We rent out refurbished wafer inspection and process tools to pilot lines and universities. Each tool's robot needs a wafer prealigner, and ours come back knocked, wiped with solvent and due out again next day.

1. It takes notched 150 and 200 mm wafers, set down up to 5 mm off centre at any angle. Within 8 s the wafer is ready, its notch within 0.1 degrees of the ordered angle and its centre known within 0.1 mm.
2. The robot lowers and lifts wafers straight. It can take a correction in one horizontal direction, sent to it. It needs 12 mm free under the wafer.
3. Customers fit their own vacuum chucks: four M2.5 screws on a 17 mm circle, an O-ring seat 11 mm across and 1.5 mm deep round a central hole, wafer 4.5 mm above the chuck's seat. Chuck and wafer weigh 0.2 kg. Vacuum is 60 to 85 kPa, through 4 mm tube.
4. It mounts by four M6 screws on 150 x 235 mm, reached from above with the covers on. It stays within 190 x 310 mm and 360 mm high, without cables or wafer, and under 6.5 kg.
5. Tools supply 24 V DC at 3 A and two stop circuits through a 37-pin D-sub, and RS-232 through a 9-pin one. Either stop circuit alone cuts the motors; the wafer stays held.
6. It survives a horizontal 200 N knock on the chuck seat, along its long side. No straight-moving part may press a trapped finger with more than 100 N.
7. It works in clean, downward-flowing air. Keep grease away from the wafer, and earth the wafer.
8. After the top has been off, the sensing must return to its place within 0.1 mm.
9. We need 300 a year at a factory cost of 3,500 euros, with at most 10,000 euros of tooling.
10. The maker should be a machine builder with sheet metal, welding, turning, milling and grinding, and suppliers for castings, mouldings, printing, finishing, electronics and motion parts.

# The design

**What the wafer and the robot ask**

The robot needs a clear vertical path, yet the rim must be read somewhere. Either the sensor moves or the wafer does. The robot can correct one direction, so one slide and one rotation are enough. A second slide would add cost, height and weight under the spindle.

The largest wafer sets the room, and the smallest sets how far the sensor must reach. The worst load is the 200 N knock. The payload is small: as a disc of 0.2 kg and 100 mm radius it has 0.001 kg m² of inertia.

**Bringing the rim to a fixed tower**

A moving sensor arm would need its own guide and leave the optics open to knocks. I carry the spindle on a slide and keep the optics in a fixed tower. Hand-over is at 44 mm of slide travel, where a centred 200 mm wafer clears the tower wall by 6 mm. One set down 5 mm off still clears it by 1 mm.

The tower's flange is cut off straight 0.2 mm ahead of that wall, which keeps its round floor behind the front; there the two margins are 5.8 and 0.8 mm. A round front 46 mm from the tower's axis would lie under the last 4 mm of a centred wafer and leave 3.5 mm of height, where the robot needs 12. The top plate's window ends 1 mm behind the flange's front, and the sensor board 0.7 mm behind the window's edge.

A camera above the wafer would stand in the robot's way. A bare lamp would shift the rim's shadow as wafer height varies. I use a red LED, a 0.3 mm pinhole and a 40 mm aspheric lens, which send a parallel beam onto a 29 mm line sensor. Its 3,648 cells are 0.008 mm apart. The pinhole blurs the shadow by 0.3/40 x 10 mm = 0.075 mm.

The beam is 28 mm wide and stands 12 mm off the tower's axis, toward the spindle. On the axis it would miss a 150 mm wafer by 3 mm even at the end of travel. As placed, it reads a 200 mm wafer in mid-beam and a 150 mm wafer 7 mm inside its edge. The slit is 5 mm high, with 2.5 mm under the wafer.

**An upright deck for the slide**

Rails flat on the base would put the hub some 230 mm above them and take the floor from the boards. I stand an 8 mm deck upright between the end posts, with two size 9 rails 55 mm apart. The hub's top is then 121.5 mm above their middle.

The knock gives 200 x 0.1215 = 24 N m of pitch and, with the ball screw 72 mm to the side, 14 N m of yaw. Shared by four blocks at a 48 mm span, that is 253 + 150 = about 0.4 kN on the worst block, against 2.55 kN static.

The two upper blocks lie in one groove of the carriage plate. Its 0.04 mm of play over 67 mm limits tilt to 0.6 mrad. The lower blocks have an open seat, so they follow their own rail.

**A screw that cannot crush a finger**

A belt on a 20-tooth pulley moves 0.025 mm per eighth step, a quarter of the centring allowance. An 8 x 2 ball screw moves 0.00125 mm. It lies behind the deck, 72 mm from the slot's middle, which keeps its grease away from the wafer.

The carriage with its load is about 1.3 kg. Reaching 50 mm/s in 0.1 s takes under 1 N, and with friction and cables I allow 10 N. A short NEMA 17 stepper held to 0.27 A gives about 0.026 N m, so it stalls at 2π x 0.026/0.002 x 0.9 = 73 N.

The spindle's driver runs at 0.72 A. Crossed leads would raise the slide's stall to 73 x 0.72/0.27 = 195 N. The control board therefore has a nine-way socket for the slide and a seven-way one for the spindle, while the two driver boards stay equal. At the drivers, the leads must be kept too short to cross.

Two angular contact bearings hold the screw at the motor end; the far bearing floats. Urethane bumpers end the travel at -6 and +52 mm, and sensors trip 1 mm earlier. The axis is level, so it has no brake.

**A hollow spindle on a plain motor**

Vacuum must pass up the middle. A hollow-shaft direct-drive motor would do it, but would take too much of the 3,500 euros. A standard stepper drives through a 20 to 60 tooth belt. Reaching 360 degrees/s in 0.1 s takes 0.001 x 63 = 0.06 N m, and the drive is rated at 0.3. A 10,000-count encoder sits on the spindle itself, so belt error does not count; one count is 0.036 degrees.

The shaft is 304 tube, ground to 10 mm, with a 3.15 mm bore. It runs in two 6900 bearings 38 mm apart. The knock acts 30 mm above the upper one: 6 N m over 97 mm³ is 62 MPa, under a third of the steel's yield. That bearing takes 200 x 68/38 = 358 N, against about 1.3 kN static. A wave spring pressed by 2.7 mm at 11.7 N/mm removes the end play with 32 N.

A carbon brush earths the shaft. The rotary union at the foot holds the only turning seal, and a loose fork keeps its body from turning.

The floor of the chuck's O-ring seat runs on over the shaft's tip, as 0.8 mm of the hub. If the tip were part of that floor, a ring that fills the 11 mm seat would lie outside the joint between shaft and hub, and air would leak in there. A 3.5 x 1 mm O-ring in the tip seals the joint above the set screw. It has 0.8 mm of height, so it is pressed by a fifth. The hub is held down on the shaft's step while its set screw is tightened, and still lifts off for service.

**A frame that comes apart and goes back**

The base is 5 mm plate and the top 6 mm. Four 10 mm posts stand on dowels. The top sits on two more, one in a round hole and one in a slot, so distance errors cannot jam it. The holes are 0.03 mm over the dowels, which sets how well the tower returns.

Corners cut by 26 mm at 45 degrees leave each M6 head open from above, 2.8 mm clear of the cover. Four bent covers each wrap one corner.

**Making 300 a year without moulds**

Cast frames or drawn covers would spend the tooling money. Frame, deck and the ball screw's brackets are milled 6061 aluminium, reached by the cutter from two faces, with end holes drilled in jigs. Tower, cap, lens barrel and spindle housing are turned, so their seats share a chucking. Covers are 1 mm 5052 sheet, laser-cut, with two open bends each. Rails, screw, bearings, motors, encoder, valve and fittings are bought.

**Lines that must follow the carriage**

The vacuum tube, encoder lead, motor lead and earth lead cross in one rolling loop. In the two guides, the 4 mm lines lie 96.7 mm apart in height, so an even half turn has a 48 mm radius. The lines' own stiffness may tighten it to an estimated 40 mm, still ten diameters of the 4 mm lines. Clamps keep the bending away from plugs and crimps.

Air passes a filter and a manifold with valve and pressure sensor. Two relays in series, one on each stop circuit, feed the motors only; the valve is fed separately.

**Building and opening it**

Boards and manifold go on the base. The slide is built on its deck between the end posts and lowered on. The finished spindle follows, then the loop, side posts and connector panel. The top carries the complete tower and drops over the shaft; the hub goes on last, over its O-ring, before the covers. For service, a cover gives access to the tower's plug. With the hub and four screws out, the top lifts off.

**Check against the brief**

- Wafers and 5 mm offset: met. The margins are thin: 2 mm of beam for a 150 mm wafer, and 0.8 mm to the tower's flange for a 200 mm one set down 5 mm off at hand-over.
- Time: about 6 s from the speeds, for a 150 mm wafer with the notch half a turn away. To be tested, since the slide motor's back-EMF takes an estimated 16 of 24 V.
- Angle and centre: resolution allows them; to be tested.
- Robot: met, with 13.5 mm free under the wafer at hand-over, since the flange's straight front stays clear of its edge. The offset across the slot is left to the robot.
- Payload, chuck, vacuum tube and mounting: met, with 0.06 of 0.3 N m to turn the payload, four M2.5 on 17 mm, a seat of 11 x 1.5 mm, a 4 mm port and M6 holes on 150 x 235 mm. The vacuum sensor reads to 100 kPa, past the supply's 85. The chuck's O-ring has an unbroken floor from the 3.15 mm hole out to the full 11 mm.
- Size: met, 170 x 273 x 324 mm over screw heads and earth knob, within 190 x 310 x 360 mm.
- Mass: estimated at 5.5 kg; to be weighed.
- Supply, connectors and stops: met; it draws an estimated 16 W of the 72 W.
- Knock: met along the long side for the strength of shaft, spindle bearings and rail blocks, by the sums above. It exceeds the slide's 73 N, so the carriage is pushed to a bumper and must find its home sensor again. The blow on that bumper, and through the ball screw, is still to be worked out. Sideways is weak: two M4 screws hold the spindle plate with a 4 mm lever, so 200 N would put 2 kN on each. The brief's knock doesn't come from there; to bear one that does, the plate needs a gusset to the carriage's face.
- Finger: met for the steady push, at 73 of the 100 N; the first impact, with the screw still turning, is to be tested.
- Cleanliness: the slot is open and the spindle bearings lie below it. To be tested. Earthing is met up to the chuck seat; the customer's chuck must conduct.
- Solvent and next-day return: not shown. The buyer must name the solvents, to be tried on the label's print and the window's glue; a strip-down, clean and recheck must be timed.
- Return of the tower: 0.03 mm of dowel play; to be tested.
- Cost and tooling: not costed, so both limits stay open until the parts, assembly and jigs are priced, before release. The belt drive, equal driver boards, bent covers and mould-free parts serve them.

design.py (build123d, millimetres) builds the pieces and their assembly, and ends with product, the parts list, where each made piece names the folder of its shop programs. Its other words: bodies: what moves as one, the first standing still; joins: how the copies of a body hold; joints: a tree, each at 0 in the pose drawn; stops: copies that meet at the end of a range; couples: gears, screws, belts and cables; cables: drawn only; order: each copy with the way it comes from, and how far; show: about six seconds of the product at work; yearly: how many are made in a year; spec: the ratings, loads, sizes and flows of such a product; drives: what moves each axis; tools: tool points with their payload; unit: two parts of one bought reducer or screw. Part 1 of 4:

FILE: design.py
import math

from build123d import *


# ---------------------------------------------------------------- threads and fits
PITCH = {2: 0.4, 2.5: 0.45, 3: 0.5, 4: 0.7, 5: 0.8}  # ISO 261 coarse
CLEAR = {2: 2.4, 2.5: 2.9, 3: 3.4, 4: 4.5}  # ISO 273 medium
CBORE = {3: 6.5, 4: 8}  # for ISO 4762 heads
CSINK = 2.24  # head of ISO 10642, in thread diameters
FINE = 0.75  # pitch of the lock nuts and the lens ring
DOWEL_D, DOWEL_L, DOWEL_DEEP = 3, 10, 5  # ISO 2338
DOWEL_DRILL, DOWEL_TIGHT, DOWEL_EASY = 2.8, 2.98, 3.03  # drilled, reamed for the press, reamed for the piece that is set on
DOWEL_SLOT, DOWEL_SPARE = 4, 0.5  # a slot locates across its width only; a blind hole is so much deeper than its dowel stands out
LEAD_IN = 0.5
SLIP = 0.04  # a spigot is this much under its bore, and a block under its seat
CORNER_RELIEF = 4  # drilled at the corners of a square seat

# ---------------------------------------------------------------- enclosure
WIDTH, LENGTH, HEIGHT, CORNER = 165, 250, 240, 26
BASE_T, BASE_R = 5, 5
MOUNT_D, MOUNT_X, MOUNT_Y = 6.6, 75, 117.5  # four M6 into the host's plate
TOP_T, TOP_LIP, TOP_CHAMFER = 6, 2.5, 2
TOP_Z = HEIGHT - TOP_T
COVER_T, COVER_R, SEAM = 1, 2, 0.5
COVER_H = HEIGHT - TOP_LIP - BASE_T  # the room between base and lip
COVER_PLAY, COVER_HOLE, REBATE = 0.2, 3.8, COVER_T + 0.4  # room for what laser and brake stray
SEAM_SCREW, SEAM_EDGE, REAR_SEAM_V = 5, 14, 114  # from the seam, from a cover's edge, above the base
SEAM_ROWS = (SEAM_EDGE, COVER_H - SEAM_EDGE)
REAR_ROWS = (REAR_SEAM_V, COVER_H - SEAM_EDGE)
LABEL, LABEL_AT = (93, 38, 0.2), (50.5, 200)
RATING, RATING_AT = (54, 36, 0.3), (65, 26)

POST_T, POST_H = 10, TOP_Z - BASE_T
POST_X, POST_Y = WIDTH / 2 - COVER_T - POST_T / 2, LENGTH / 2 - COVER_T - POST_T / 2
REAR_POST_U, FRONT_POST_W, SIDE_POST_W = (-51, 33), 30, 25
REAR_TOP_U, FRONT_TOP_U = (-27.5, 27.5), (-11, 11)
REAR_FOOT_U, SIDE_FOOT_U = (-45, 27.5), (-8, 8)
FOOT_DEEP, HEAD_DEEP = 8.5, 7.5  # threads in the posts' ends
FOOT_DOWEL, HEAD_DOWEL = 4, 3  # how far the dowels stand out of the posts' ends
REAR_WINDOWS = [(-11, 51.5, 56, 83, 3.5), (-30, 166, 24, 104, 3.5)]  # u, v, wide, high, radius
SIDE_CLIP_V = 48

# ---------------------------------------------------------------- connector panel (u, v about its middle)
PANEL_W, PANEL_H, PANEL_T, PANEL_X, PANEL_V = 59, 102, 1.5, -11.5, 52
PANEL_GAP, PANEL_SCREWS, NOTCH_SCREW_U, NOTCH_SCREW_V = 0.5, (50, 92), 34, 16
DSUB = {37: (69.3, 63.5, 55.4, 57.7, 60.7), 9: (30.8, 25, 16.9, 19.3, 22.2)}  # IEC 60807-3 shells C and E: flange, screw centres, mouth, rear shell, cut-out for front mounting
DSUB_AT = {37: (-19, 3), 9: (-1, 22)}
DSUB_W, DSUB_MOUTH_W, DSUB_REAR_W, DSUB_CUT_W, DSUB_LEAN = 12.5, 8.2, 10.7, 13, 10
DSUB_T, DSUB_NOSE, DSUB_REAR, DSUB_BACK, DSUB_PITCH, DSUB_ROW = 0.8, 6, 4, 9, 2.77, 2.84
JACK_D, JACK_PITCH, JACK_HOLE, JACK_FLATS = 2.85, 0.635, 3.1, 4.75  # 4-40 UNC, for the cables' lock screws
JACK_POST, JACK_NUT_H = (5.5, 6, 4.5), 1.6  # high, stud, thread inside
PORT_AT, PORT_HOLE, PORT_OUT, PORT_IN = (-1, -16), 12.2, 15, 14
EARTH_AT, EARTH_IN, EARTH_NUT = (-1, -36), 14, (7, 4.6, 10)  # a serrated flange nut: across flats, high, flange
EARTH_HOLE, EARTH_SPIGOT, EARTH_KEY = (6.5, 5.6), (6.3, 5.4), 6  # round and across two flats, and the stud's hexagon in its collar: the post cannot turn
BLIND_AT, BLIND_HOLE = [(17, -3.5), (17, -31.5)], 16

# ---------------------------------------------------------------- slot, tower and optics
AXIS_X, SPINDLE_Y, TOWER_Y = 41, 21, -77
TRAVEL = (-6, 52)
BEAM_AT = (0, 12)  # the optics stand off the tower's axis, toward the spindle, and reach the rim of a 150 mm wafer
WAFER_D, HAND_OVER = 200, 44  # there the largest wafer is clear of the tower
READING = TOWER_Y + BEAM_AT[1] + WAFER_D / 2 - SPINDLE_Y  # there its rim is in the middle of the beam; a 150 mm wafer is read at -4, 7 mm into the beam
BEZEL_W, BEZEL_L, BEZEL_T, BEZEL_R, BEZEL_Y, BEZEL_PLAY = 30, 100, 3, 4, 48, 0.2
SLOT_W, SLOT_L, SLOT_R = 12, 78, 3.5
BEZEL_SCREWS = [(u, v) for u in (-10, 10) for v in (-46, 46)]
BEZEL_MIDDLE, BEZEL_MIDDLE_MOUTH = [(-10.5, 10), (10.5, 10)], 7.5  # the middle pair is larger, and sunk below the face
TOWER_D, TOWER_BORE, TOWER_H, MOUTH_H, MOUTH_BACK = 72, 60, 68, 12, -22
TOWER_WALL_R = (TOWER_D + TOWER_BORE) / 4
FLANGE_T, FLANGE_PAD, FLANGE_R, FLANGE_FRONT = 10, 1, 38, TOWER_D / 2 + 0.2  # the straight front stays clear of the largest wafer at hand-over
FLOOR_T = FLANGE_T + FLANGE_PAD
TOWER_Z = HEIGHT + FLOOR_T
CAP_T, CAP_SPIGOT, HANGER_R = 5, 2, 18.5
CAP_DOWEL, CAP_DOWEL_HOLE = 2, (3.1, 3)  # it stands so far out of the tower, and lets the cap go on one way only
BARREL_H, BARREL_D, BARREL_NOSE, BARREL_FLAT = 61, 44, 28, 26  # the lamp's lead runs down behind the flat
BARREL_Z = TOWER_Z + TOWER_H - CAP_SPIGOT - BARREL_H
LAMP_AT, LAMP_Z, LAMP_ROOM, LED_BORE = (0, 4), 50, (28, 23, 3.5), 6  # the lamp board lies in a pocket; the hole over the pinhole clears the LED and its pads
LEAD_SLOT, LEAD_R, LEAD_HOLE = 6, 25.8, (10, 5.8)  # the way of the lamp's lead, wide enough for its plugs
LENS_D, LENS_R, LENS_CONIC, LENS_EDGE, LENS_FOCUS = 30, 20.6, -0.58, 2.5, 34.5  # an asphere of f 40, with its focus so far behind the flat face
LENS_CLEAR, LENS_SEAT = 28, 9.5
THROAT_D, THROAT_Z = 16, (26, 40)  # the bore narrows with the cone of light
PINHOLE, PINHOLE_D, PINHOLE_T = 0.3, 9.5, 0.1  # the beam spreads by 0.3 in 40, which blurs the rim's shadow over 0.07
PINHOLE_Z, PINHOLE_SEAT = LENS_SEAT + LENS_FOCUS, PINHOLE_D + 0.1
RING_D, RING_H, RING_RELIEF, RING_SLOT = 32, 5, (5, 7), (2, 1)  # M32 x 0.75
WINDOW_D, WINDOW_T, BEAM_SLOT = 35, 1, (6, 32)
CCD_POCKET, CCD_POCKET_DEEP = (*BEAM_AT, 29, 44, 3.5), 5
TOP_WINDOW = (AXIS_X, TOWER_Y + 2.1, 48, 66.2, 3.5)  # it ends 1 mm behind the flange's front


def polar(radius, *angles):
    return [(radius * math.cos(math.radians(a)), radius * math.sin(math.radians(a))) for a in angles]


def grid(wide, high, at=(0, 0)):
    return [(at[0] + i * wide / 2, at[1] + k * high / 2) for i in (-1, 1) for k in (-1, 1)]


def moved(points, by):
    return [(u + by[0], v + by[1]) for u, v in points]


FLANGE_SCREWS = polar(41.5, 40, 140)
FLANGE_UNDER, FLANGE_DOWELS = [(-29, -14), (29, -14)], [(-29, 8), (29, 8)]
TOWER_SCREWS, TOWER_DOWEL = polar(TOWER_WALL_R, 230, 255, 285, 310), polar(TOWER_WALL_R, 270)
CAP_SCREWS, HANGER_SCREWS = polar(TOWER_WALL_R, 45, 135, 225, 315), polar(HANGER_R, 0, 90, 270)
CAP_DOWEL_AT = polar(TOWER_WALL_R, 90)
LEAD_WAY = (0, -LEAD_R, *LEAD_HOLE, LEAD_HOLE[1] / 2)

# ---------------------------------------------------------------- slide (u along y, v up from the ball screw)
SCREW_X, SCREW_Z, SCREW_LEAD = -31, 127.5, 2
DECK_X, DECK_T, DECK_V, SEAT = -9, 8, (-41.5, 66.5), 1
DECK_L = 2 * POST_Y - POST_T
DECK_SCREW_V, DECK_DOWEL_V, DECK_DEEP = (-19.5, 54.5), (0, 62), 10  # two dowels at each end set the spindle upright
DECK_WINDOWS = [(40, 0, 80, 31, 3.5), (-43, 0, 32, 31, 3.5)]
RAIL_V, RAIL_U, RAIL_L, RAIL_W, RAIL_H, RAIL_PITCH = 27.5, sum(TRAVEL) / 2, 140, 9, 6.5, 20  # miniature rail, size 9
RAIL_HOLES = [(RAIL_U + k * RAIL_PITCH, v) for v in (-RAIL_V, RAIL_V) for k in range(-3, 4)]
RAIL_SEATS = [(RAIL_U, v, RAIL_L + 8, RAIL_W + 0.05, 3.5) for v in (-RAIL_V, RAIL_V)]
BLOCK_L, BLOCK_BODY, BLOCK_W, BLOCK_H, BLOCK_HOLES, RAIL_SINK = 28.9, 18.9, 20, 10, (10, 15), 3.5
BLOCK_SPAN, BLOCK_X = 48, DECK_X + DECK_T - SEAT + BLOCK_H  # two blocks a rail take pitch and yaw as couples: 200 N on the hub is 0.4 kN a block, of 2.55 kN static
BLOCKS = grid(BLOCK_SPAN, 2 * RAIL_V)
CARRIAGE_X, CARRIAGE_T, CARRIAGE_U, CARRIAGE_V = BLOCK_X - SEAT, 9, (-49, 43), (-39.5, 42.5)
DATUM_W, LOWER_SEAT_V = BLOCK_W + SLIP, -17  # the upper blocks lie in one groove, which sets the spindle upright; the lower ones have an open seat and follow their rail
BLOCK_SCREWS, BLOCK_SINK = [p for at in BLOCKS for p in grid(*BLOCK_HOLES, at)], 4.5
SHELF_SCREW_U, SHELF_DOWEL_U = (-37, 37), (-44, 10)
SHOULDER_Y, THREAD_L, JOURNAL_L, JOURNAL_D, LOCK_L = -8, 94, 30, 6, 8
SCREW_BEARING = (JOURNAL_D, 17, 6)  # 706A and 606
FOOT_U, FOOT_V, SUPPORT_BACK, SUPPORT_H = DECK_X + SEAT - SCREW_X, (-8, 8), -17, 34
MOTOR_W, MOTOR_PILOT, MOTOR_HOLES, MOTOR_SHAFT_D = 42.3, 22, 31, 5  # NEMA 17
SLIDE_STEPPER, SPIN_STEPPER = (20, 5, 6, 22), (40, 8, 9, 24)  # length, front cap, rear cap, shaft
COUPLING_L, COUPLING_HUB, STUB_D = 20, 6, 4  # each shaft goes in no further than the hub, which leaves all slits free
COUPLING_Y = SHOULDER_Y - JOURNAL_L - COUPLING_L
MOTOR_BRACKET_T, MOTOR_BRACKET_H = 8, 44
MOTOR_BRACKET_Y = COUPLING_Y + COUPLING_HUB - SLIDE_STEPPER[3] + MOTOR_BRACKET_T
MOTOR_SEAT = 15  # the bracket is set down at its rear and slid up to the shoulder, the shaft into the coupling
FIXED_LIP, FIXED_LIP_D, FIXED_T, END_T = 2, 14, 15, 10
FIXED_Y, END_Y = SHOULDER_Y + FIXED_LIP, SHOULDER_Y + THREAD_L + END_T
SUPPORTS = [(MOTOR_BRACKET_Y, MOTOR_BRACKET_T), (FIXED_Y, FIXED_T), (END_Y, END_T)]  # front face, thickness
SUPPORT_SCREWS = [(y - t / 2, v) for y, t in SUPPORTS for v in FOOT_V]
BEARING_CAP_D, BEARING_CAP_T, BEARING_CAP_SPIGOT, BEARING_CAP_SCREWS = 31, 3, 1.2, polar(12.5, 60, 180, 300)
BEARING_CAP_BASE = FIXED_LIP + 2 * SCREW_BEARING[2] + BEARING_CAP_SPIGOT
COLLAR_D, COLLAR_L, SCREW_NUT_H = 9, 11, 5
BUMPER_D, BUMPER_L, BUMPER_AT = 8, 10, [(16, 0)]
NUT_D, NUT_FLANGE, NUT_SCREWS = 14, 4, polar(10.5, 60, 120, 240, 300)
NUT_SEAT = NUT_D + 0.4  # the nut finds its place on the screw before its flange is tightened
NUT_BRACKET_T, NUT_BRACKET_H, NUT_BRACKET_U, NUT_BRACKET_DEEP = 14, 28, (-12, CARRIAGE_X + SEAT - SCREW_X), 11
NUT_Y = FIXED_Y + BUMPER_L - TRAVEL[0] + NUT_BRACKET_T
BRACKET_SCREWS = [(NUT_Y - NUT_BRACKET_T / 2, v) for v in FOOT_V]
CARRIAGE_EARTH = (-14, 4)
FLAT = 0.5  # depth of the flats under set screws

# ---------------------------------------------------------------- spindle (x, y about its axis)
SHELF_Z, SHELF_T, SHELF_X, SHELF_Y = SCREW_Z + CARRIAGE_V[1], 8, (BLOCK_X - AXIS_X, 25), (-84, 26)
SHELF_TOP = SHELF_Z + SHELF_T
CARRIAGE_MID = (SEAT + CARRIAGE_T) / 2  # midway between the blocks and the carriage's face
SHELF_EDGE_X = CARRIAGE_X + CARRIAGE_MID - AXIS_X
SHELF_SCREWS = [(SHELF_EDGE_X, u - SPINDLE_Y) for u in SHELF_SCREW_U]
SHELF_DOWELS = [(SHELF_EDGE_X, u - SPINDLE_Y) for u in SHELF_DOWEL_U]
MOTOR_IN, MOTOR_OUT = 4.5, 1.5  # the motor slides in to let the belt pass its pulley's flange, and out to tighten it
SPINDLE_BEARING, BEARING_SPAN = (10, 22, 6), 38  # 6900
HOUSING_BORE, HOUSING_RELIEF = SPINDLE_BEARING[1] + 0.01, (22.4, 7, BEARING_SPAN - 2)  # G6, so that the upper ring follows its spring; wider between the seats: diameter, from, to
HOUSING_D, HOUSING_H, HOUSING_FLANGE, HOUSING_SPIGOT, HOUSING_LIP_D = 32, 49, (46, 5), (28, 4), 19.4
HOUSING_SCREWS, RETAINER_SCREWS = polar(19.5, 45, 135, 225, 315), polar(13.5, 0, 90, 180, 270)
WAVE_ID, WAVE_OD, WAVE_T, WAVE_TURNS, WAVES = 17.8, 21.6, 0.3, 3, 3  # crest to crest, 11.7 N/mm
WAVE_FREE, WAVE_ROOM, WAVE_BITE = 6.2, 3.5, 0.15  # pressed by 2.7, so that half a millimetre of stack leaves 25 N; it is drawn as fitted, a little into both faces
WAVE_Z = BEARING_SPAN + SPINDLE_BEARING[2]  # under the retainer: it presses through both bearings onto the housing's lip
RETAINER_T, RETAINER_BORE, RETAINER_SPIGOT = 3, 13, HOUSING_H - WAVE_Z - WAVE_ROOM
SPACER_D, SPACER_BORE, SPACER_L = 13, 10.1, BEARING_SPAN - SPINDLE_BEARING[2]
BRUSH_AT, BRUSH_STUD = [(HOUSING_D / 2, 0, 23)], 4.5  # the earthing brush runs on the spacer
HUB_D, HUB_H, HUB_Z, HUB_RECESS, HUB_SCREWS = 24, 8, HEIGHT + 1, (11, 1.5), polar(8.5, 0, 90, 180, 270)
HUB_SET_ANGLE, HUB_SET_Z = 135, 2.7
SHAFT_Z, SHAFT_END_D, SHAFT_COLLAR = 126, 8, (12.4, 6)
SHAFT_TUBE, SHAFT_BORE = 12.7, 3.15  # seamless tube, 1/2 x 0.188 inch
SHAFT_THREAD, SHAFT_RELIEF, SPINDLE_NUT_H = (44, 51), (8.8, 1.5), 5.2  # M10 x 0.75
SHAFT_SEAT = SHELF_TOP + BEARING_SPAN + SPINDLE_BEARING[2] - SHAFT_Z
SHAFT_NECK = HUB_Z - SHAFT_Z
HUB_BORE_H = HUB_H - HUB_RECESS[1] - 0.8  # the floor of the chuck's seat runs on over the shaft's tip
SHAFT_L = SHAFT_NECK + HUB_BORE_H - 0.1
SEAL_SEAT, SEAL_H, SEAL_RING = (5.7, 0.7), 0.8, (4.5, 1.15)  # an O-ring 3.5 x 1 in the shaft's tip: its seat, and its height, middle diameter and width as fitted
BELT_PITCH, BELT_W, BELT_TEETH, BELT_C = 2, 6, 100, 58.6
SPINDLE_TEETH, MOTOR_TEETH, PULLEY_L, PULLEY_HUB, PULLEY_FACE = 60, 20, 16, 7, 7
PULLEY_Z, PULLEY_ROOM = SHAFT_Z + SHAFT_THREAD[0] - PULLEY_L, (44, 1)  # it stops on the shaft's step, under a recess in the plate
SHAFT_FLATS = [(PULLEY_Z - SHAFT_Z, 14), (SHAFT_NECK + HUB_SET_Z, 4)]  # middle, length
PILLARS, PILLAR_H = [(0, -30)], 25
ENCODER_Z, ENCODER_D, ENCODER_H, ENCODER_ARM, ENCODER_LEAD = SHELF_Z - PILLAR_H, 38, 16, (10, 0.3), (-12, -20, -8.5)
DISC_HUB, DISC_COLLAR, DISC_SET_Z = 12, 16, 5  # the collar stops on the pulley's hub
UNION_H, UNION_PORT, UNION_PORT_D = 26, (20, 18), 9
STAY_T, STAY_W, STAY_X, STAY_Y, STAY_HOLES = 1.5, 18, (CARRIAGE_X + CARRIAGE_T - AXIS_X, 11), (-16, 19), [(3, -5), (15, -5)]
FORK_W, FORK_DEEP = UNION_PORT_D + 0.6, 6  # loose round the union's port: it stops the body turning and lets it follow the shaft
STAY_Z = SHAFT_Z - UNION_PORT[1] + FORK_DEEP - STAY_W / 2
STAY_SCREWS = moved(STAY_HOLES, (SPINDLE_Y, STAY_Z - SCREW_Z))
FLAG_T, FLAG_Y, FLAG_BASE, FLAG_BLADE, FLAG_HOLES = 1, 10, (9, 20), (6, 8), [(4.5, -6), (4.5, 6)]
FLAG_SCREWS = moved(FLAG_HOLES, (SHELF_X[0], FLAG_Y - SPINDLE_Y))
SENSOR_V, SENSOR_EARS, SENSOR_EAR_T, SENSOR_HOLE = SHELF_TOP + FLAG_T / 2 - SCREW_Z, 9.5, 2.5, 10  # the hole passes the plug
SENSOR_U = [FLAG_Y - FLAG_BLADE[1] / 2 + TRAVEL[0] + 1, FLAG_Y + FLAG_BLADE[1] / 2 + 8, FLAG_Y + FLAG_BLADE[1] / 2 + TRAVEL[1] - 1]  # near limit, home, far limit
SENSOR_SCREWS = [(u, SENSOR_V + s * SENSOR_EARS) for u in SENSOR_U for s in (-1, 1)]

# ---------------------------------------------------------------- boards and vacuum
BOARD_T, STANDOFF_H = 1.6, 10
BOARD_Z = BASE_T + STANDOFF_H
CONTROL, CONTROL_AT, CONTROL_HOLES = (90, 130), (-23, -10), grid(80, 120)
DRIVER, DRIVER_AT, DRIVER_HOLES = (44, 50), [(-44, 85), (4, 85)], grid(36, 42)
CCD_BOARD, CCD_HOLES = (44, 45), grid(37, 38)
LAMP_BOARD, LAMP_HOLES, LAMP_DEEP = (26, 22), [(-9.5, 6), (9.5, -6)], 5.5
LAMP_SOCKET_AT, LAMP_PLUG_L = (-9, -LAMP_AT[1]), 5.5  # its JST GH socket looks toward the slot in the barrel
LED_AT = (BEAM_AT[0] - LAMP_AT[0], BEAM_AT[1] - LAMP_AT[1])
SOCKET_PITCH, SOCKET_H = 2.5, 9.8  # JST XH with its plug
CONTROL_SOCKETS = {  # ways, x, y, angle
    "J1": (2, -27, -57, 0), "J2": (10, -7, -57, 0), "J3": (3, 15, -57, 0), "J4": (9, -18.5, 57, 0), "J5": (7, 21, 57, 0),
    "J6": (4, 38, 10, 90), "J7": (8, 38, -40, 90), "J8": (2, 38, 44, 90), "J9": (3, 38, 30, 90),
    "J10": (3, -38, 15, 90), "J11": (3, -38, 30, 90), "J12": (3, -38, 45, 90)}
DRIVER_SOCKETS = {"J1": (7, 0, -19, 0), "J2": (4, 0, 19, 0)}
CCD_SOCKETS = {"J1": (8, 11, -5.5, 90), "J2": (2, -11, -14, 0)}
STANDOFFS = moved(CONTROL_HOLES, CONTROL_AT) + [p for at in DRIVER_AT for p in moved(DRIVER_HOLES, at)]
MANIFOLD, MANIFOLD_AT, MANIFOLD_SCREWS = (44, 30, 16), (50, 90), [(-18, -9), (18, -9)]
PORT_X, PORT_Z, PORT_DEEP, VENT_DEEP, PORT_THREAD = 6.5, 7, 24, 9, 5.5
VALVE_Y, VALVE_PORT_D, VALVE_SCREW_X, VALVE_BODY_H, GAUGE_AT = 7.5, 2, 12.5, 14, (PORT_X, -6.5)
VALVE_PORTS = [(s * PORT_X, VALVE_Y) for s in (-1, 0, 1)]  # source, vent, spindle
VALVE_SCREWS = [(s * VALVE_SCREW_X, VALVE_Y) for s in (-1, 1)]
FITTING_L, FILTER_L = 17, 40
FILTER_D, CABLE_D, CLIP_T = 10, 4, 1.2
CLIP_REACH, CLIP_GRIP = {FILTER_D: 12, CABLE_D: 9}, 2 * CLIP_T + 0.2  # from a clip's eye to its screw; both tabs together
FILTER_AT, TUBE_CLIP_AT, DECK_CLIP_SCREW = (MANIFOLD_AT[0] + PORT_X, 28), (26, -72), (-87, 20)
BASE_CLIP_SCREWS = [(x + CLIP_REACH[d], y) for (x, y), d in ((FILTER_AT, FILTER_D), (TUBE_CLIP_AT, CABLE_D))]

# ---------------------------------------------------------------- the loop to the carriage
# Four lines lie side by side in one rolling loop. It is clamped in a guide on the base and in another under the carriage, and its own
# spring keeps it in their lanes. Over the whole stroke no bend is under R40, ten diameters, and none lies at a clamp, plug or crimp.
EARTH_D, LOOP_L = 2, 206  # free length between the clamps
LANES = {"earth": (-9, EARTH_D), "encoder": (-3, CABLE_D), "tube": (3, CABLE_D), "motor": (9, CABLE_D)}  # place across the guide, diameter
LANE_PLAY, LANE_GRIP = 0.5, 0.3  # a lane is so much wider than its line, and so much shallower, for the clamp to grip
GUIDE_W, GUIDE_L, GUIDE_T, GUIDE_SCREW_X, GUIDE_X, GUIDE_Y = 39, 50, 8, 15.5, 50, (-37, -57)  # y: on the base, on the carriage
CLAMP_L, CLAMP_T = 10, 1.5
CLAMP_Y = (GUIDE_L - CLAMP_L) / 2  # both ends are tapped for it, since the upper guide hangs turned over
GUIDE_SCREWS = [(s * GUIDE_SCREW_X, 0) for s in (-1, 1)]
GUIDE_HOLES = [(x, y) for x, _ in GUIDE_SCREWS for y in (-CLAMP_Y, 0, CLAMP_Y)]
UPPER_GUIDE_Z = SHAFT_Z - UNION_PORT[1] + GUIDE_T + LANE_GRIP - CABLE_D / 2  # its lanes are level with the union's port
ARM_T, ARM_H, ARM_X, ARM_Y = 1.5, 18, (CARRIAGE_X + CARRIAGE_T - GUIDE_X, GUIDE_W / 2), (-5, 27)  # the bracket that carries it, about the middle of its back
ARM_SCREWS = [(-44, 0), (-35, 0)]
ARM_HOLES = moved(ARM_SCREWS, (-GUIDE_Y[1], SCREW_Z - UPPER_GUIDE_Z))
EARTH_SCREWS, TERMINAL_T = [(12, -92), (GUIDE_X + LANES["earth"][0], 18)], 0.8  # for the leads from the earth post and from the carriage

# ---------------------------------------------------------------- hole patterns that two pieces share
FOOT_SCREWS = [(u, -POST_Y) for u in REAR_FOOT_U] + [(u, POST_Y) for u in FRONT_TOP_U] + [(x, u) for x in (-POST_X, POST_X) for u in SIDE_FOOT_U]
TOP_SCREWS = [(u, -POST_Y) for u in REAR_TOP_U] + [(u, POST_Y) for u in FRONT_TOP_U]
REAR_DOWEL, SIDE_DOWELS = [(0, -POST_Y)], [(-POST_X, 0), (POST_X, 0)]
FRONT_DOWEL_SLOT = (0, POST_Y, DOWEL_EASY, DOWEL_SLOT, DOWEL_EASY / 2)  # the deck sets the distance between rear and front post
TOWER_AT, BEZEL_AT, GUIDE_AT = (AXIS_X, TOWER_Y), (AXIS_X, BEZEL_Y), (GUIDE_X, GUIDE_Y[0])
SEAM_HOLES = [(s * SEAM_SCREW, v) for s in (-1, 1) for v in SEAM_ROWS]
REAR_HOLES = [(s * SEAM_SCREW, v) for s in (-1, 1) for v in REAR_ROWS] + [(PANEL_X + s * NOTCH_SCREW_U, NOTCH_SCREW_V) for s in (-1, 1)]
PANEL_HOLES = grid(*PANEL_SCREWS, (PANEL_X, PANEL_V))
JACK_HOLES = [(u, v + s * DSUB[n][1] / 2) for n, (u, v) in DSUB_AT.items() for s in (-1, 1)]
DECK_MID = DECK_X + DECK_T / 2
BRACKET_SINK = DECK_SINK = 4.4
FLANGE_SINK, TOWER_SINK = 3.5, 5

LOW, HIGH = (Align.CENTER, Align.CENTER, Align.MIN), (Align.CENTER, Align.CENTER, Align.MAX)


# ================================================================ features
def level(z):
    return Plane.XY.offset(z)


def under(points, z=0):
    return [Location((u, v, z), (180, 0, 0)) for u, v in points]


def over(points, z):
    return [Location((u, v, z)) for u, v in points]


def facing(points, way):
    """Places at these points whose z looks along way."""
    return [Plane(p, z_dir=way).location for p in points]


def drilled(places, d, deep=None):
    with Locations(*places):
        Hole(d / 2, deep)


def tapped(places, d, deep=None):
    """A thread at its major diameter; a blind one is drilled three pitches deeper."""
    with Locations(*places):
        Hole(d / 2, deep)
        if deep:
            Hole((d - PITCH[d]) / 2, deep + 3 * PITCH[d])


def reamed(places, d, deep=None):
    """A dowel hole with its lead-in; a blind one is drilled 1 mm deeper."""
    with Locations(*places):
        Hole(d / 2, deep)
        Cone(d / 2, d / 2 + 0.3, 0.3, align=HIGH, mode=Mode.SUBTRACT)
        if deep:
            Hole(DOWEL_DRILL / 2, deep + 1)


def countersunk(places, d, mouth=None):
    with Locations(*places):
        CounterSinkHole(CLEAR[d] / 2, (mouth or CSINK * d) / 2, counter_sink_angle=90)


def counterbored(places, d, sink):
    with Locations(*places):
        CounterBoreHole(CLEAR[d] / 2, CBORE[d] / 2, sink)


def bored(z, d, deep=None):
    """A seat on the piece's axis, entered from z through a lead-in."""
    with Locations((0, 0, z)):
        Hole(d / 2, deep)
        Cone(d / 2, d / 2 + LEAD_IN, LEAD_IN, align=HIGH, mode=Mode.SUBTRACT)


def pockets(plane, shapes, amount):
    """Rounded rectangles (u, v, wide, high, radius), cut from the plane."""
    with BuildSketch(plane) as cut:
        for u, v, wide, high, radius in shapes:
            with Locations((u, v)):
                SlotOverall(max(wide, high), min(wide, high), rotation=90 * (high > wide)) if radius * 2 == min(wide, high) else RectangleRounded(wide, high, radius)
    extrude(cut.sketch, amount=amount, mode=Mode.SUBTRACT)


def seats(shapes):
    """Square pockets (u, v, wide, high) in the underside, each of which locates a block both ways."""
    with BuildSketch() as cut:
        for u, v, wide, high in shapes:
            with Locations((u, v)):
                Rectangle(wide, high)
            with Locations(*grid(wide, high, (u, v))):
                Circle(CORNER_RELIEF / 2)
    extrude(cut.sketch, amount=SEAT, mode=Mode.SUBTRACT)


def grooves(plane, us, spans, amount):
    """Straight grooves along us, each from one v to another."""
    for vs in spans:
        extrude(plane * plate(us, vs), amount=amount, mode=Mode.SUBTRACT)


def plate(us, vs, radius=0):
    with BuildSketch() as outline:
        with Locations((sum(us) / 2, sum(vs) / 2)):
            Rectangle(us[1] - us[0], vs[1] - vs[0])
        if radius:
            fillet(outline.vertices(), radius)
    return outline.sketch


def both(size):
    return -size / 2, size / 2


def section(points):
    """Half of a turned piece, from (diameter, z) points."""
    with BuildSketch(Plane.XZ) as half:
        Polygon(*[(d / 2, z) for d, z in points], align=None)
    return half.sketch


def two_flats(d, flats, z=0):
    with BuildSketch(level(z)) as outline:
        Circle(d / 2)
        Rectangle(flats, 2 * d, mode=Mode.INTERSECT)
    return outline.sketch


def hexagon(flats, z):
    with BuildSketch(level(z)) as outline:
        RegularPolygon(flats / 2, 6, major_radius=False)
    return outline.sketch


# ================================================================ frame and covers
def base_outline():
    return plate(both(WIDTH), both(LENGTH), BASE_R)


def make_base_plate():
    with BuildPart() as base:
        extrude(base_outline(), amount=BASE_T)
        drilled(over(grid(2 * MOUNT_X, 2 * MOUNT_Y), BASE_T), MOUNT_D)
        countersunk(under(FOOT_SCREWS), 4)
        countersunk(under(moved(GUIDE_SCREWS, GUIDE_AT)), 3)
        tapped(over(STANDOFFS + moved(MANIFOLD_SCREWS, MANIFOLD_AT) + BASE_CLIP_SCREWS, BASE_T), 3)
        tapped(over(EARTH_SCREWS, BASE_T), 4)
        reamed(over(REAR_DOWEL + SIDE_DOWELS, BASE_T), DOWEL_EASY)
        pockets(level(BASE_T), [FRONT_DOWEL_SLOT], -BASE_T)
    return base.part


def top_outline(inset=0):
    with BuildSketch() as outline:
        Rectangle(WIDTH, LENGTH)
        chamfer(outline.vertices(), CORNER)
        fillet(outline.vertices(), COVER_R + COVER_T)
        if inset:
            offset(amount=-inset)
    return outline.sketch


BEZEL_POCKET = (*BEZEL_AT, BEZEL_W + BEZEL_PLAY, BEZEL_L + BEZEL_PLAY, BEZEL_R)
TOP_SLOT = (*BEZEL_AT, SLOT_W + 1, SLOT_L + 1, SLOT_R)


def make_top_plate():
    with BuildPart() as top:
        extrude(top_outline(), amount=TOP_T)
        chamfer(top.edges().group_by(Axis.Z)[-1], TOP_CHAMFER)
        extrude(top_outline() - top_outline(REBATE), amount=TOP_T - TOP_LIP, mode=Mode.SUBTRACT)  # the covers' rebate
        pockets(level(TOP_T), [BEZEL_POCKET], -BEZEL_T)
        pockets(level(TOP_T), [TOP_SLOT, TOP_WINDOW], -TOP_T)
        countersunk(over(TOP_SCREWS, TOP_T), 3)
        tapped(over(moved(BEZEL_SCREWS, BEZEL_AT), TOP_T), 2.5)
        tapped(over(moved(BEZEL_MIDDLE, BEZEL_AT) + moved(FLANGE_SCREWS, TOWER_AT), TOP_T), 3)
        drilled(over(moved(FLANGE_UNDER, TOWER_AT), TOP_T), CLEAR[3])
        reamed(over(moved(FLANGE_DOWELS, TOWER_AT), TOP_T), DOWEL_EASY)
        reamed(under(REAR_DOWEL), DOWEL_EASY, HEAD_DOWEL + DOWEL_SPARE)
        pockets(level(0), [FRONT_DOWEL_SLOT], HEAD_DOWEL + DOWEL_SPARE)
    return top.part


def post_ends(us, v):
    return [(u, v, POST_T / 2) for u in us]


POST_FOOT, POST_HEAD = post_ends([0], 0), post_ends([0], POST_H)  # where the dowels stand


def deck_holes(u):
    """The deck's two screws and its two dowels, on a post."""
    return [[(u, SCREW_Z - BASE_T + v) for v in vs] for vs in (DECK_SCREW_V, DECK_DOWEL_V)]


def make_rear_post():
    screws, dowels = deck_holes(DECK_MID)
    with BuildPart() as post:
        extrude(plate(REAR_POST_U, (0, POST_H)), amount=POST_T)
        pockets(level(POST_T), REAR_WINDOWS, -POST_T)
        tapped(over(REAR_HOLES + PANEL_HOLES, POST_T), 3)
        counterbored(over(screws, POST_T), 4, DECK_SINK)
        reamed(over(dowels, POST_T), DOWEL_EASY)
        tapped(facing(post_ends(REAR_FOOT_U, 0), (0, -1, 0)), 4, FOOT_DEEP)
        tapped(facing(post_ends(REAR_TOP_U, POST_H), (0, 1, 0)), 3, HEAD_DEEP)
        reamed(facing(POST_FOOT, (0, -1, 0)), DOWEL_TIGHT, DOWEL_L - FOOT_DOWEL)
        reamed(facing(POST_HEAD, (0, 1, 0)), DOWEL_TIGHT, DOWEL_L - HEAD_DOWEL)
    return post.part


def make_front_post():
    screws, dowels = deck_holes(-DECK_MID)
    with BuildPart() as post:
        extrude(plate(both(FRONT_POST_W), (0, POST_H)), amount=POST_T)
        tapped(over(SEAM_HOLES, POST_T), 3)
        counterbored(over(screws, POST_T), 4, DECK_SINK)
        reamed(over(dowels, POST_T), DOWEL_EASY)
        tapped(facing(post_ends(FRONT_TOP_U, 0), (0, -1, 0)), 4, FOOT_DEEP)
        tapped(facing(post_ends(FRONT_TOP_U, POST_H), (0, 1, 0)), 3, HEAD_DEEP)
        reamed(facing(POST_FOOT, (0, -1, 0)), DOWEL_TIGHT, DOWEL_L - FOOT_DOWEL)
        reamed(facing(POST_HEAD, (0, 1, 0)), DOWEL_TIGHT, DOWEL_L - HEAD_DOWEL)
    return post.part


def make_side_post():
    with BuildPart() as post:
        extrude(plate(both(SIDE_POST_W), (0, POST_H)), amount=POST_T)
        tapped(over(SEAM_HOLES + [(0, SIDE_CLIP_V)], POST_T), 3)
        tapped(facing(post_ends(SIDE_FOOT_U, 0), (0, -1, 0)), 4, FOOT_DEEP)
        reamed(facing(POST_FOOT, (0, -1, 0)), DOWEL_TIGHT, DOWEL_L - FOOT_DOWEL)
    return post.part


# A cover wraps one corner. Its end leg lies along -x and its side leg along +y; the left rear and right front ones hang upside down.
END_LEG, SIDE_LEG = (WIDTH - SEAM) / 2, (LENGTH - SEAM) / 2
NOTCH_H = PANEL_V + PANEL_H / 2 + PANEL_GAP
COVERS = {  # holes in the end leg (from the middle of the face, height), and the notch for the panel (width, from, to)
    "front": ([(SEAM_SCREW, v) for v in SEAM_ROWS], None),
    "right": ([(u, v) for u, v in REAR_HOLES if u > 0], (PANEL_W / 2 + PANEL_X + PANEL_GAP, 0, NOTCH_H)),
    "left": ([(-u, COVER_H - v) for u, v in REAR_HOLES if u < 0], (PANEL_W / 2 - PANEL_X + PANEL_GAP, COVER_H - NOTCH_H, COVER_H))}


def cover(holes, notch):
    with BuildPart() as sheet:
        with BuildSketch(level(COVER_PLAY)):
            with BuildLine():
                FilletPolyline((-END_LEG, 0), (-CORNER, 0), (0, CORNER), (0, SIDE_LEG), radius=COVER_R + COVER_T)
                inner = CORNER - COVER_T * math.tan(math.radians(22.5))
                Line((0, SIDE_LEG), (-COVER_T, SIDE_LEG))
                FilletPolyline((-COVER_T, SIDE_LEG), (-COVER_T, 2 * CORNER - inner), (inner - 2 * CORNER, COVER_T), (-END_LEG, COVER_T), radius=COVER_R)
                Line((-END_LEG, COVER_T), (-END_LEG, 0))
            make_face()
        extrude(amount=COVER_H - 2 * COVER_PLAY)
        drilled(facing([(u - WIDTH / 2, 0, v) for u, v in holes], (0, -1, 0)), COVER_HOLE, 2 * COVER_T)
        drilled(facing([(0, LENGTH / 2 - SEAM_SCREW, v) for v in SEAM_ROWS], (1, 0, 0)), COVER_HOLE, 2 * COVER_T)
        if notch:
            with Locations((-WIDTH / 2, 0, notch[1])):
                Box(2 * notch[0], 4 * COVER_T, notch[2] - notch[1], align=LOW, mode=Mode.SUBTRACT)
    return sheet.part


def make_front_cover():
    return cover(*COVERS["front"])


def make_right_rear_cover():
    return cover(*COVERS["right"])


def make_left_rear_cover():
    return cover(*COVERS["left"])


def dsub_outline(long, wide, radius, z=0):
    with BuildSketch(level(z)) as outline:
        Trapezoid(long - 2 * radius, wide - 2 * radius, 90 - DSUB_LEAN, rotation=-90)
        offset(amount=radius)
    return outline.sketch


def panel_outline():
    with BuildSketch() as outline:
        RectangleRounded(PANEL_W, PANEL_H, 1)
        for ways, at in DSUB_AT.items():
            _, screws, _, _, cut = DSUB[ways]
            opening = dsub_outline(cut, DSUB_CUT_W, 2)
            with Locations(at):
                add(opening, mode=Mode.SUBTRACT)
                SlotCenterToCenter(screws, JACK_HOLE, rotation=90, mode=Mode.SUBTRACT)
        for points, d in ((grid(*PANEL_SCREWS), CLEAR[3]), ([PORT_AT], PORT_HOLE), (BLIND_AT, BLIND_HOLE)):
            with Locations(*points):
                Circle(d / 2, mode=Mode.SUBTRACT)
        keyed = two_flats(*EARTH_HOLE)
        with Locations(EARTH_AT):
            add(keyed, mode=Mode.SUBTRACT)
    return outline.sketch


def make_connector_panel():
    with BuildPart() as panel:
        extrude(panel_outline(), amount=PANEL_T)
    return panel.part


def rating_outline():
    return plate(both(RATING[0]), both(RATING[1]), 2)


def make_data_plate():
    with BuildPart() as foil:
        extrude(rating_outline(), amount=RATING[2])
    return foil.part


def make_label():
    with BuildPart() as film:
        extrude(plate(both(LABEL[0]), both(LABEL[1]), 1), amount=LABEL[2])
    return film.part


def bezel_outline():
    return plate(both(BEZEL_W), both(BEZEL_L), BEZEL_R)


BEZEL_SLOT = (0, 0, SLOT_W, SLOT_L, SLOT_R)


def make_bezel():
    with BuildPart() as bezel:
        extrude(bezel_outline(), amount=BEZEL_T)
        pockets(level(BEZEL_T), [BEZEL_SLOT], -BEZEL_T)
        countersunk(over(BEZEL_SCREWS, BEZEL_T), 2.5)
        countersunk(over(BEZEL_MIDDLE, BEZEL_T), 3, BEZEL_MIDDLE_MOUTH)
    return bezel.part


# ================================================================ tower
def flange_outline():
    with BuildSketch() as outline:
        with BuildLine():
            CenterArc((0, 0), FLANGE_R, 180, 180)
            Line((FLANGE_R, 0), (FLANGE_R, FLANGE_FRONT))
            Line((FLANGE_R, FLANGE_FRONT), (-FLANGE_R, FLANGE_FRONT))
            Line((-FLANGE_R, FLANGE_FRONT), (-FLANGE_R, 0))
        make_face()
        fillet(outline.vertices().group_by(Axis.Y)[-1], 3)
    return outline.sketch


WINDOW_SEAT = (WINDOW_D + 0.2, WINDOW_T + 0.1)
BEAM_WAY = (*BEAM_AT, *BEAM_SLOT, BEAM_SLOT[0] / 2)


def make_tower_flange():
    with BuildPart() as flange:
        extrude(flange_outline(), amount=FLANGE_T)
        chamfer(flange.edges().group_by(Axis.Z)[-1], LEAD_IN)
        Cylinder(TOWER_D / 2, FLOOR_T, align=LOW)
        counterbored(over(FLANGE_SCREWS, FLANGE_T), 3, FLANGE_SINK)
        drilled(over([BEAM_AT], FLOOR_T), *WINDOW_SEAT)
        pockets(level(0), [BEAM_WAY, LEAD_WAY], FLOOR_T)
        pockets(level(0), [CCD_POCKET], CCD_POCKET_DEEP)
        counterbored(under(TOWER_SCREWS), 3, TOWER_SINK)
        tapped(under(FLANGE_UNDER), 3, 7)
        tapped(under(moved(CCD_HOLES, BEAM_AT)), 2.5, 5.5)
        reamed(under(FLANGE_DOWELS), DOWEL_TIGHT, DOWEL_DEEP)
        reamed(under(TOWER_DOWEL), DOWEL_EASY)
    return flange.part


def make_tower():
    with BuildPart() as tower:
        Cylinder(TOWER_D / 2, TOWER_H, align=LOW)
        chamfer(tower.edges().sort_by(Axis.Z)[-1], 0.3)
        bored(TOWER_H, TOWER_BORE)
        with Locations((0, MOUTH_BACK, 0)):  # the mouth that the wafer's rim runs in
            Box(2 * TOWER_D, TOWER_D, MOUTH_H, align=(Align.CENTER, Align.MIN, Align.MIN), mode=Mode.SUBTRACT)
        tapped(over(CAP_SCREWS, TOWER_H), 2, 6)
        tapped(under(TOWER_SCREWS), 3, 7.5)
        reamed(under(TOWER_DOWEL), DOWEL_TIGHT, DOWEL_DEEP)
        reamed(over(CAP_DOWEL_AT, TOWER_H), DOWEL_TIGHT, DOWEL_L - CAP_DOWEL)
    return tower.part


CAP_PILOT = TOWER_BORE - 2 * SLIP
CAP_PROFILE = [(0, -CAP_SPIGOT), (CAP_PILOT - 1, -CAP_SPIGOT), (CAP_PILOT, LEAD_IN - CAP_SPIGOT), (CAP_PILOT, 0), (TOWER_D - 0.6, 0), (TOWER_D, 0.3),
               (TOWER_D, CAP_T - 0.3), (TOWER_D - 0.6, CAP_T), (0, CAP_T)]


def make_tower_cap():
    with BuildPart() as cap:
        revolve(section(CAP_PROFILE), Axis.Z)
        countersunk(over(CAP_SCREWS, CAP_T), 2)
        countersunk(over(HANGER_SCREWS, CAP_T), 3)
        drilled(under(CAP_DOWEL_AT), *CAP_DOWEL_HOLE)
    return cap.part


NOSE_D, LENS_BORE = TOWER_BORE - 0.6, LENS_D + 0.2
BARREL_OUTSIDE = [(NOSE_D - 1, 0), (NOSE_D, LEAD_IN), (NOSE_D, BARREL_NOSE - LEAD_IN), (NOSE_D - 1, BARREL_NOSE), (BARREL_D, BARREL_NOSE), (BARREL_D, BARREL_H - LEAD_IN), (BARREL_D - 1, BARREL_H)]
LAMP_POCKET = (*LAMP_AT, *LAMP_ROOM)
LIGHT_WAY = [(LED_BORE, LAMP_Z), (LED_BORE, PINHOLE_Z), (PINHOLE_SEAT, PINHOLE_Z), (PINHOLE_SEAT, THROAT_Z[1]), (THROAT_D, THROAT_Z[1]), (THROAT_D, THROAT_Z[0])]
LENS_ROOM = [(LENS_CLEAR, THROAT_Z[0]), (LENS_CLEAR, LENS_SEAT), (LENS_BORE, LENS_SEAT), (LENS_BORE, RING_RELIEF[1]),
             (RING_D + 0.4, RING_RELIEF[1]), (RING_D + 0.4, RING_RELIEF[0]), (RING_D, RING_RELIEF[0]), (RING_D, 0)]


def make_lens_barrel():
    with BuildPart() as barrel:
        revolve(section([(0, 0), *BARREL_OUTSIDE, (0, BARREL_H)]), Axis.Z)
        revolve(Pos(*BEAM_AT) * section([(0, LAMP_Z), *LIGHT_WAY, *LENS_ROOM, (0, 0)]), Axis((*BEAM_AT, 0), (0, 0, 1)), mode=Mode.SUBTRACT)
        pockets(level(LAMP_Z), [LAMP_POCKET], BARREL_H - LAMP_Z)
        grooves(level(LAMP_Z), (-BARREL_D, 0), [both(LEAD_SLOT)], BARREL_H - LAMP_Z)
        grooves(level(0), both(NOSE_D), [(-NOSE_D, -BARREL_FLAT)], BARREL_NOSE)
        tapped(over(HANGER_SCREWS, BARREL_H), 3, 6.5)
        tapped(over(moved(LAMP_HOLES, LAMP_AT), LAMP_Z), 2.5, LAMP_DEEP)
    return barrel.part


LENS_ELLIPSE = LENS_R / math.sqrt(1 + LENS_CONIC), LENS_R / (1 + LENS_CONIC)  # half axes, across the beam and along it


def lens_sag(d):
    across, along = LENS_ELLIPSE
    return along * (1 - math.sqrt(1 - (d / 2 / across)**2))


RING_Z = LENS_SEAT - LENS_EDGE - lens_sag(LENS_D) + lens_sag(LENS_CLEAR) - RING_H


def make_lens_ring():
    with BuildPart() as ring:
        Cylinder(RING_D / 2, RING_H, align=LOW)
        chamfer(ring.edges().filter_by(GeomType.CIRCLE).sort_by(Axis.Z)[-1], LEAD_IN)
        Hole(LENS_CLEAR / 2)
        Box(2 * RING_D, *RING_SLOT, align=LOW, mode=Mode.SUBTRACT)  # for the key
    return ring.part


# ================================================================ slide
def deck_outline():
    return plate(both(DECK_L), DECK_V)


def deck_ends(vs, side):
    return [(side * DECK_L / 2, v, DECK_T / 2) for v in vs]


# The seats put motor and bearings on one line, midway between the rails.
SUPPORT_SEATS = [(MOTOR_BRACKET_Y - MOTOR_SEAT / 2, 0, MOTOR_SEAT, MOTOR_BRACKET_H + SLIP)] + [(y - t / 2, 0, t + SLIP, SUPPORT_H + SLIP) for y, t in SUPPORTS[1:]]
NUT_BRACKET_SEAT = (NUT_Y - NUT_BRACKET_T / 2, 0, NUT_BRACKET_T + SLIP, NUT_BRACKET_H + SLIP)

def make_slide_deck():
    with BuildPart() as deck:
        extrude(deck_outline(), amount=DECK_T)
        pockets(level(DECK_T), DECK_WINDOWS, -DECK_T)
        pockets(level(DECK_T), RAIL_SEATS, -SEAT)
        seats(SUPPORT_SEATS)
        tapped(over(RAIL_HOLES + SENSOR_SCREWS + [DECK_CLIP_SCREW], DECK_T), 3)
        drilled(over(SUPPORT_SCREWS, DECK_T), CLEAR[4])
        drilled(over([(u, SENSOR_V) for u in SENSOR_U], DECK_T), SENSOR_HOLE)
        for side in (-1, 1):
            tapped(facing(deck_ends(DECK_SCREW_V, side), (side, 0, 0)), 4, DECK_DEEP)
            reamed(facing(deck_ends(DECK_DOWEL_V, side), (side, 0, 0)), DOWEL_TIGHT, DOWEL_DEEP)
    return deck.part


def feet(u, thick):
    return [(u, v, thick / 2) for v in FOOT_V]


def support_outline(back=SUPPORT_BACK, high=SUPPORT_H, foot=FOOT_U):
    with BuildSketch() as outline:
        add(plate((back, foot), both(high)))
        chamfer(outline.vertices().group_by(Axis.X)[0], 2)
    return outline.sketch


def motor_bracket_outline():
    return support_outline(-MOTOR_BRACKET_H / 2, MOTOR_BRACKET_H)


def nut_bracket_outline():
    return support_outline(NUT_BRACKET_U[0], NUT_BRACKET_H, NUT_BRACKET_U[1])


def make_motor_bracket():
    with BuildPart() as bracket:
        extrude(motor_bracket_outline(), amount=MOTOR_BRACKET_T)
        bored(MOTOR_BRACKET_T, MOTOR_PILOT + SLIP)
        drilled(over(grid(MOTOR_HOLES, MOTOR_HOLES), MOTOR_BRACKET_T), CLEAR[3])
        tapped(facing(feet(FOOT_U, MOTOR_BRACKET_T), (1, 0, 0)), 4, FOOT_DEEP)
    return bracket.part


def make_fixed_support():
    with BuildPart() as support:
        extrude(support_outline(), amount=FIXED_T)
        bored(FIXED_T, SCREW_BEARING[1], FIXED_T - FIXED_LIP)
        Hole(FIXED_LIP_D / 2)
        tapped(over(BEARING_CAP_SCREWS, FIXED_T), 3, 6.5)
        tapped(over(BUMPER_AT, FIXED_T), 3)
        tapped(facing(feet(FOOT_U, FIXED_T), (1, 0, 0)), 4, FOOT_DEEP)
    return support.part


def make_end_support():
    with BuildPart() as support:
        extrude(support_outline(), amount=END_T)
        bored(END_T, SCREW_BEARING[1])
        tapped(over(BUMPER_AT, END_T), 3)
        tapped(facing(feet(FOOT_U, END_T), (1, 0, 0)), 4, FOOT_DEEP)
    return support.part


def lid_profile(d, thick, spigot_d, spigot, bore):
    """A cover with a spigot below z = 0 that faces an outer ring."""
    return [(bore, -spigot), (spigot_d - 0.6, -spigot), (spigot_d, 0.3 - spigot), (spigot_d, 0), (d, 0), (d, thick - 0.3), (d - 0.6, thick), (bore, thick)]


BEARING_CAP_PROFILE = lid_profile(BEARING_CAP_D, BEARING_CAP_T, SCREW_BEARING[1] - 2 * SLIP, BEARING_CAP_SPIGOT, FIXED_LIP_D)


def make_bearing_cap():
    with BuildPart() as cap:
        revolve(section(BEARING_CAP_PROFILE), Axis.Z)
        drilled(over(BEARING_CAP_SCREWS, BEARING_CAP_T), CLEAR[3])
    return cap.part


def sleeve(d, bore, length):
    with BuildPart() as tube:
        Cylinder(d / 2, length, align=LOW)
        Hole(bore / 2)
        chamfer(tube.edges().filter_by(GeomType.CIRCLE).group_by(Axis.Z)[-1], 0.3)
    return tube.part


COLLAR_BORE = JOURNAL_D + 0.1


def make_screw_collar():
    return sleeve(COLLAR_D, COLLAR_BORE, COLLAR_L)


def make_nut_bracket():
    with BuildPart() as bracket:
        extrude(nut_bracket_outline(), amount=NUT_BRACKET_T)
        bored(NUT_BRACKET_T, NUT_SEAT)
        tapped(over(NUT_SCREWS, NUT_BRACKET_T), 3, 7.5)
        tapped(facing(feet(NUT_BRACKET_U[1], NUT_BRACKET_T), (1, 0, 0)), 4, NUT_BRACKET_DEEP)
    return bracket.part


def carriage_outline():
    with BuildSketch() as outline:
        add(plate(CARRIAGE_U, CARRIAGE_V))
        chamfer(outline.vertices().group_by(Axis.Y)[0], 6)
    return outline.sketch


def carriage_edge(us):
    return [(u, CARRIAGE_V[1], CARRIAGE_MID) for u in us]


def make_carriage_plate():
    with BuildPart() as carriage:
        extrude(carriage_outline(), amount=CARRIAGE_T)
        grooves(level(0), CARRIAGE_U, [(RAIL_V - DATUM_W / 2, RAIL_V + DATUM_W / 2), (CARRIAGE_V[0], LOWER_SEAT_V)], SEAT)
        seats([NUT_BRACKET_SEAT])
        counterbored(over(BLOCK_SCREWS, CARRIAGE_T), 3, BLOCK_SINK)
        counterbored(over(BRACKET_SCREWS, CARRIAGE_T), 4, BRACKET_SINK)
        tapped(over(STAY_SCREWS + ARM_SCREWS, CARRIAGE_T), 3)
        tapped(over([CARRIAGE_EARTH], CARRIAGE_T), 4)
        tapped(facing(carriage_edge(SHELF_SCREW_U), (0, 1, 0)), 4, 9.5)
        reamed(facing(carriage_edge(SHELF_DOWEL_U), (0, 1, 0)), DOWEL_TIGHT, DOWEL_DEEP)
    return carriage.part


def flag_outline():
    with BuildSketch() as outline:
        Rectangle(*FLAG_BASE, align=(Align.MIN, Align.CENTER))
        Rectangle(*FLAG_BLADE, align=(Align.MAX, Align.CENTER))
        fillet(outline.vertices(), 0.5)
        with Locations(*FLAG_HOLES):
            Circle(CLEAR[3] / 2, mode=Mode.SUBTRACT)
    return outline.sketch


def make_flag():
    with BuildPart() as flag:
        extrude(flag_outline(), amount=FLAG_T)
    return flag.part


def shelf_outline():
    return plate(SHELF_X, SHELF_Y, 3)


def motor_slot(u, v, wide):
    return u, v - BELT_C + (MOTOR_IN - MOTOR_OUT) / 2, wide, wide + MOTOR_IN + MOTOR_OUT, wide / 2


MOTOR_SLOTS, PILOT_SLOT = [motor_slot(*p, CLEAR[3]) for p in grid(MOTOR_HOLES, MOTOR_HOLES)], motor_slot(0, 0, MOTOR_PILOT + 0.2)
SHELF_CLIP_HOLE = [(-CLIP_REACH[CABLE_D], SHELF_Y[0], SHELF_T / 2)]


def make_spindle_plate():
    with BuildPart() as shelf:
        extrude(shelf_outline(), amount=SHELF_T)
        bored(SHELF_T, HOUSING_SPIGOT[0])
        drilled(under([(0, 0)]), *PULLEY_ROOM)
        pockets(level(SHELF_T), MOTOR_SLOTS + [PILOT_SLOT], -SHELF_T)
        tapped(over(HOUSING_SCREWS + PILLARS + FLAG_SCREWS, SHELF_T), 3)
        drilled(over(SHELF_SCREWS, SHELF_T), CLEAR[4])
        reamed(over(SHELF_DOWELS, SHELF_T), DOWEL_EASY)
        tapped(facing(SHELF_CLIP_HOLE, (0, -1, 0)), 3, 5)
    return shelf.part


HOUSING_PILOT = HOUSING_SPIGOT[0] - SLIP
HOUSING_OUTSIDE = [(HOUSING_PILOT - 1, -HOUSING_SPIGOT[1]), (HOUSING_PILOT, LEAD_IN - HOUSING_SPIGOT[1]), (HOUSING_PILOT, 0), (HOUSING_FLANGE[0], 0), (HOUSING_FLANGE[0], HOUSING_FLANGE[1] - 0.3),
                   (HOUSING_FLANGE[0] - 0.6, HOUSING_FLANGE[1]), (HOUSING_D, HOUSING_FLANGE[1]), (HOUSING_D, HOUSING_H - 0.3), (HOUSING_D - 0.6, HOUSING_H)]
HOUSING_MOUTH = [(HOUSING_BORE + 0.6, HOUSING_H), (HOUSING_BORE, HOUSING_H - 0.3)]
HOUSING_WAIST = [(HOUSING_BORE, HOUSING_RELIEF[2] + 1), (HOUSING_RELIEF[0], HOUSING_RELIEF[2]), (HOUSING_RELIEF[0], HOUSING_RELIEF[1] + 1), (HOUSING_BORE, HOUSING_RELIEF[1])]
HOUSING_LIP = [(HOUSING_BORE, 0), (HOUSING_LIP_D, 0), (HOUSING_LIP_D, -HOUSING_SPIGOT[1])]


def make_spindle_housing():
    with BuildPart() as housing:
        revolve(section(HOUSING_OUTSIDE + HOUSING_MOUTH + HOUSING_WAIST + HOUSING_LIP), Axis.Z)
        drilled(over(HOUSING_SCREWS, HOUSING_FLANGE[1]), CLEAR[3])
        tapped(over(RETAINER_SCREWS, HOUSING_H), 2.5, 6)
        drilled(facing(BRUSH_AT, (1, 0, 0)), 4, HOUSING_D / 2)  # M4, for the earthing brush
    return housing.part


RETAINER_PROFILE = lid_profile(HOUSING_D, RETAINER_T, SPINDLE_BEARING[1] - 2 * SLIP, RETAINER_SPIGOT, HOUSING_LIP_D)[:-1] + [
    (RETAINER_BORE, RETAINER_T), (RETAINER_BORE, 0), (HOUSING_LIP_D, 0)]


def make_bearing_retainer():
    with BuildPart() as retainer:
        revolve(section(RETAINER_PROFILE), Axis.Z)
        drilled(over(RETAINER_SCREWS, RETAINER_T), CLEAR[2.5])
    return retainer.part


def make_bearing_spacer():
    return sleeve(SPACER_D, SPACER_BORE, SPACER_L)


SHAFT_D, SHAFT_TIP_D = SPINDLE_BEARING[0], SHAFT_END_D - 0.02
SHAFT_LOWER = [(SHAFT_END_D - 1, 0), (SHAFT_END_D, LEAD_IN), (SHAFT_END_D, SHAFT_THREAD[0]), (SHAFT_D - 1, SHAFT_THREAD[0]), (SHAFT_D, SHAFT_THREAD[0] + LEAD_IN), (SHAFT_D, SHAFT_THREAD[1]),
               (SHAFT_RELIEF[0], SHAFT_THREAD[1]), (SHAFT_RELIEF[0], SHAFT_THREAD[1] + SHAFT_RELIEF[1]), (SHAFT_D, SHAFT_THREAD[1] + SHAFT_RELIEF[1]), (SHAFT_D, SHAFT_SEAT), (SHAFT_COLLAR[0], SHAFT_SEAT)]
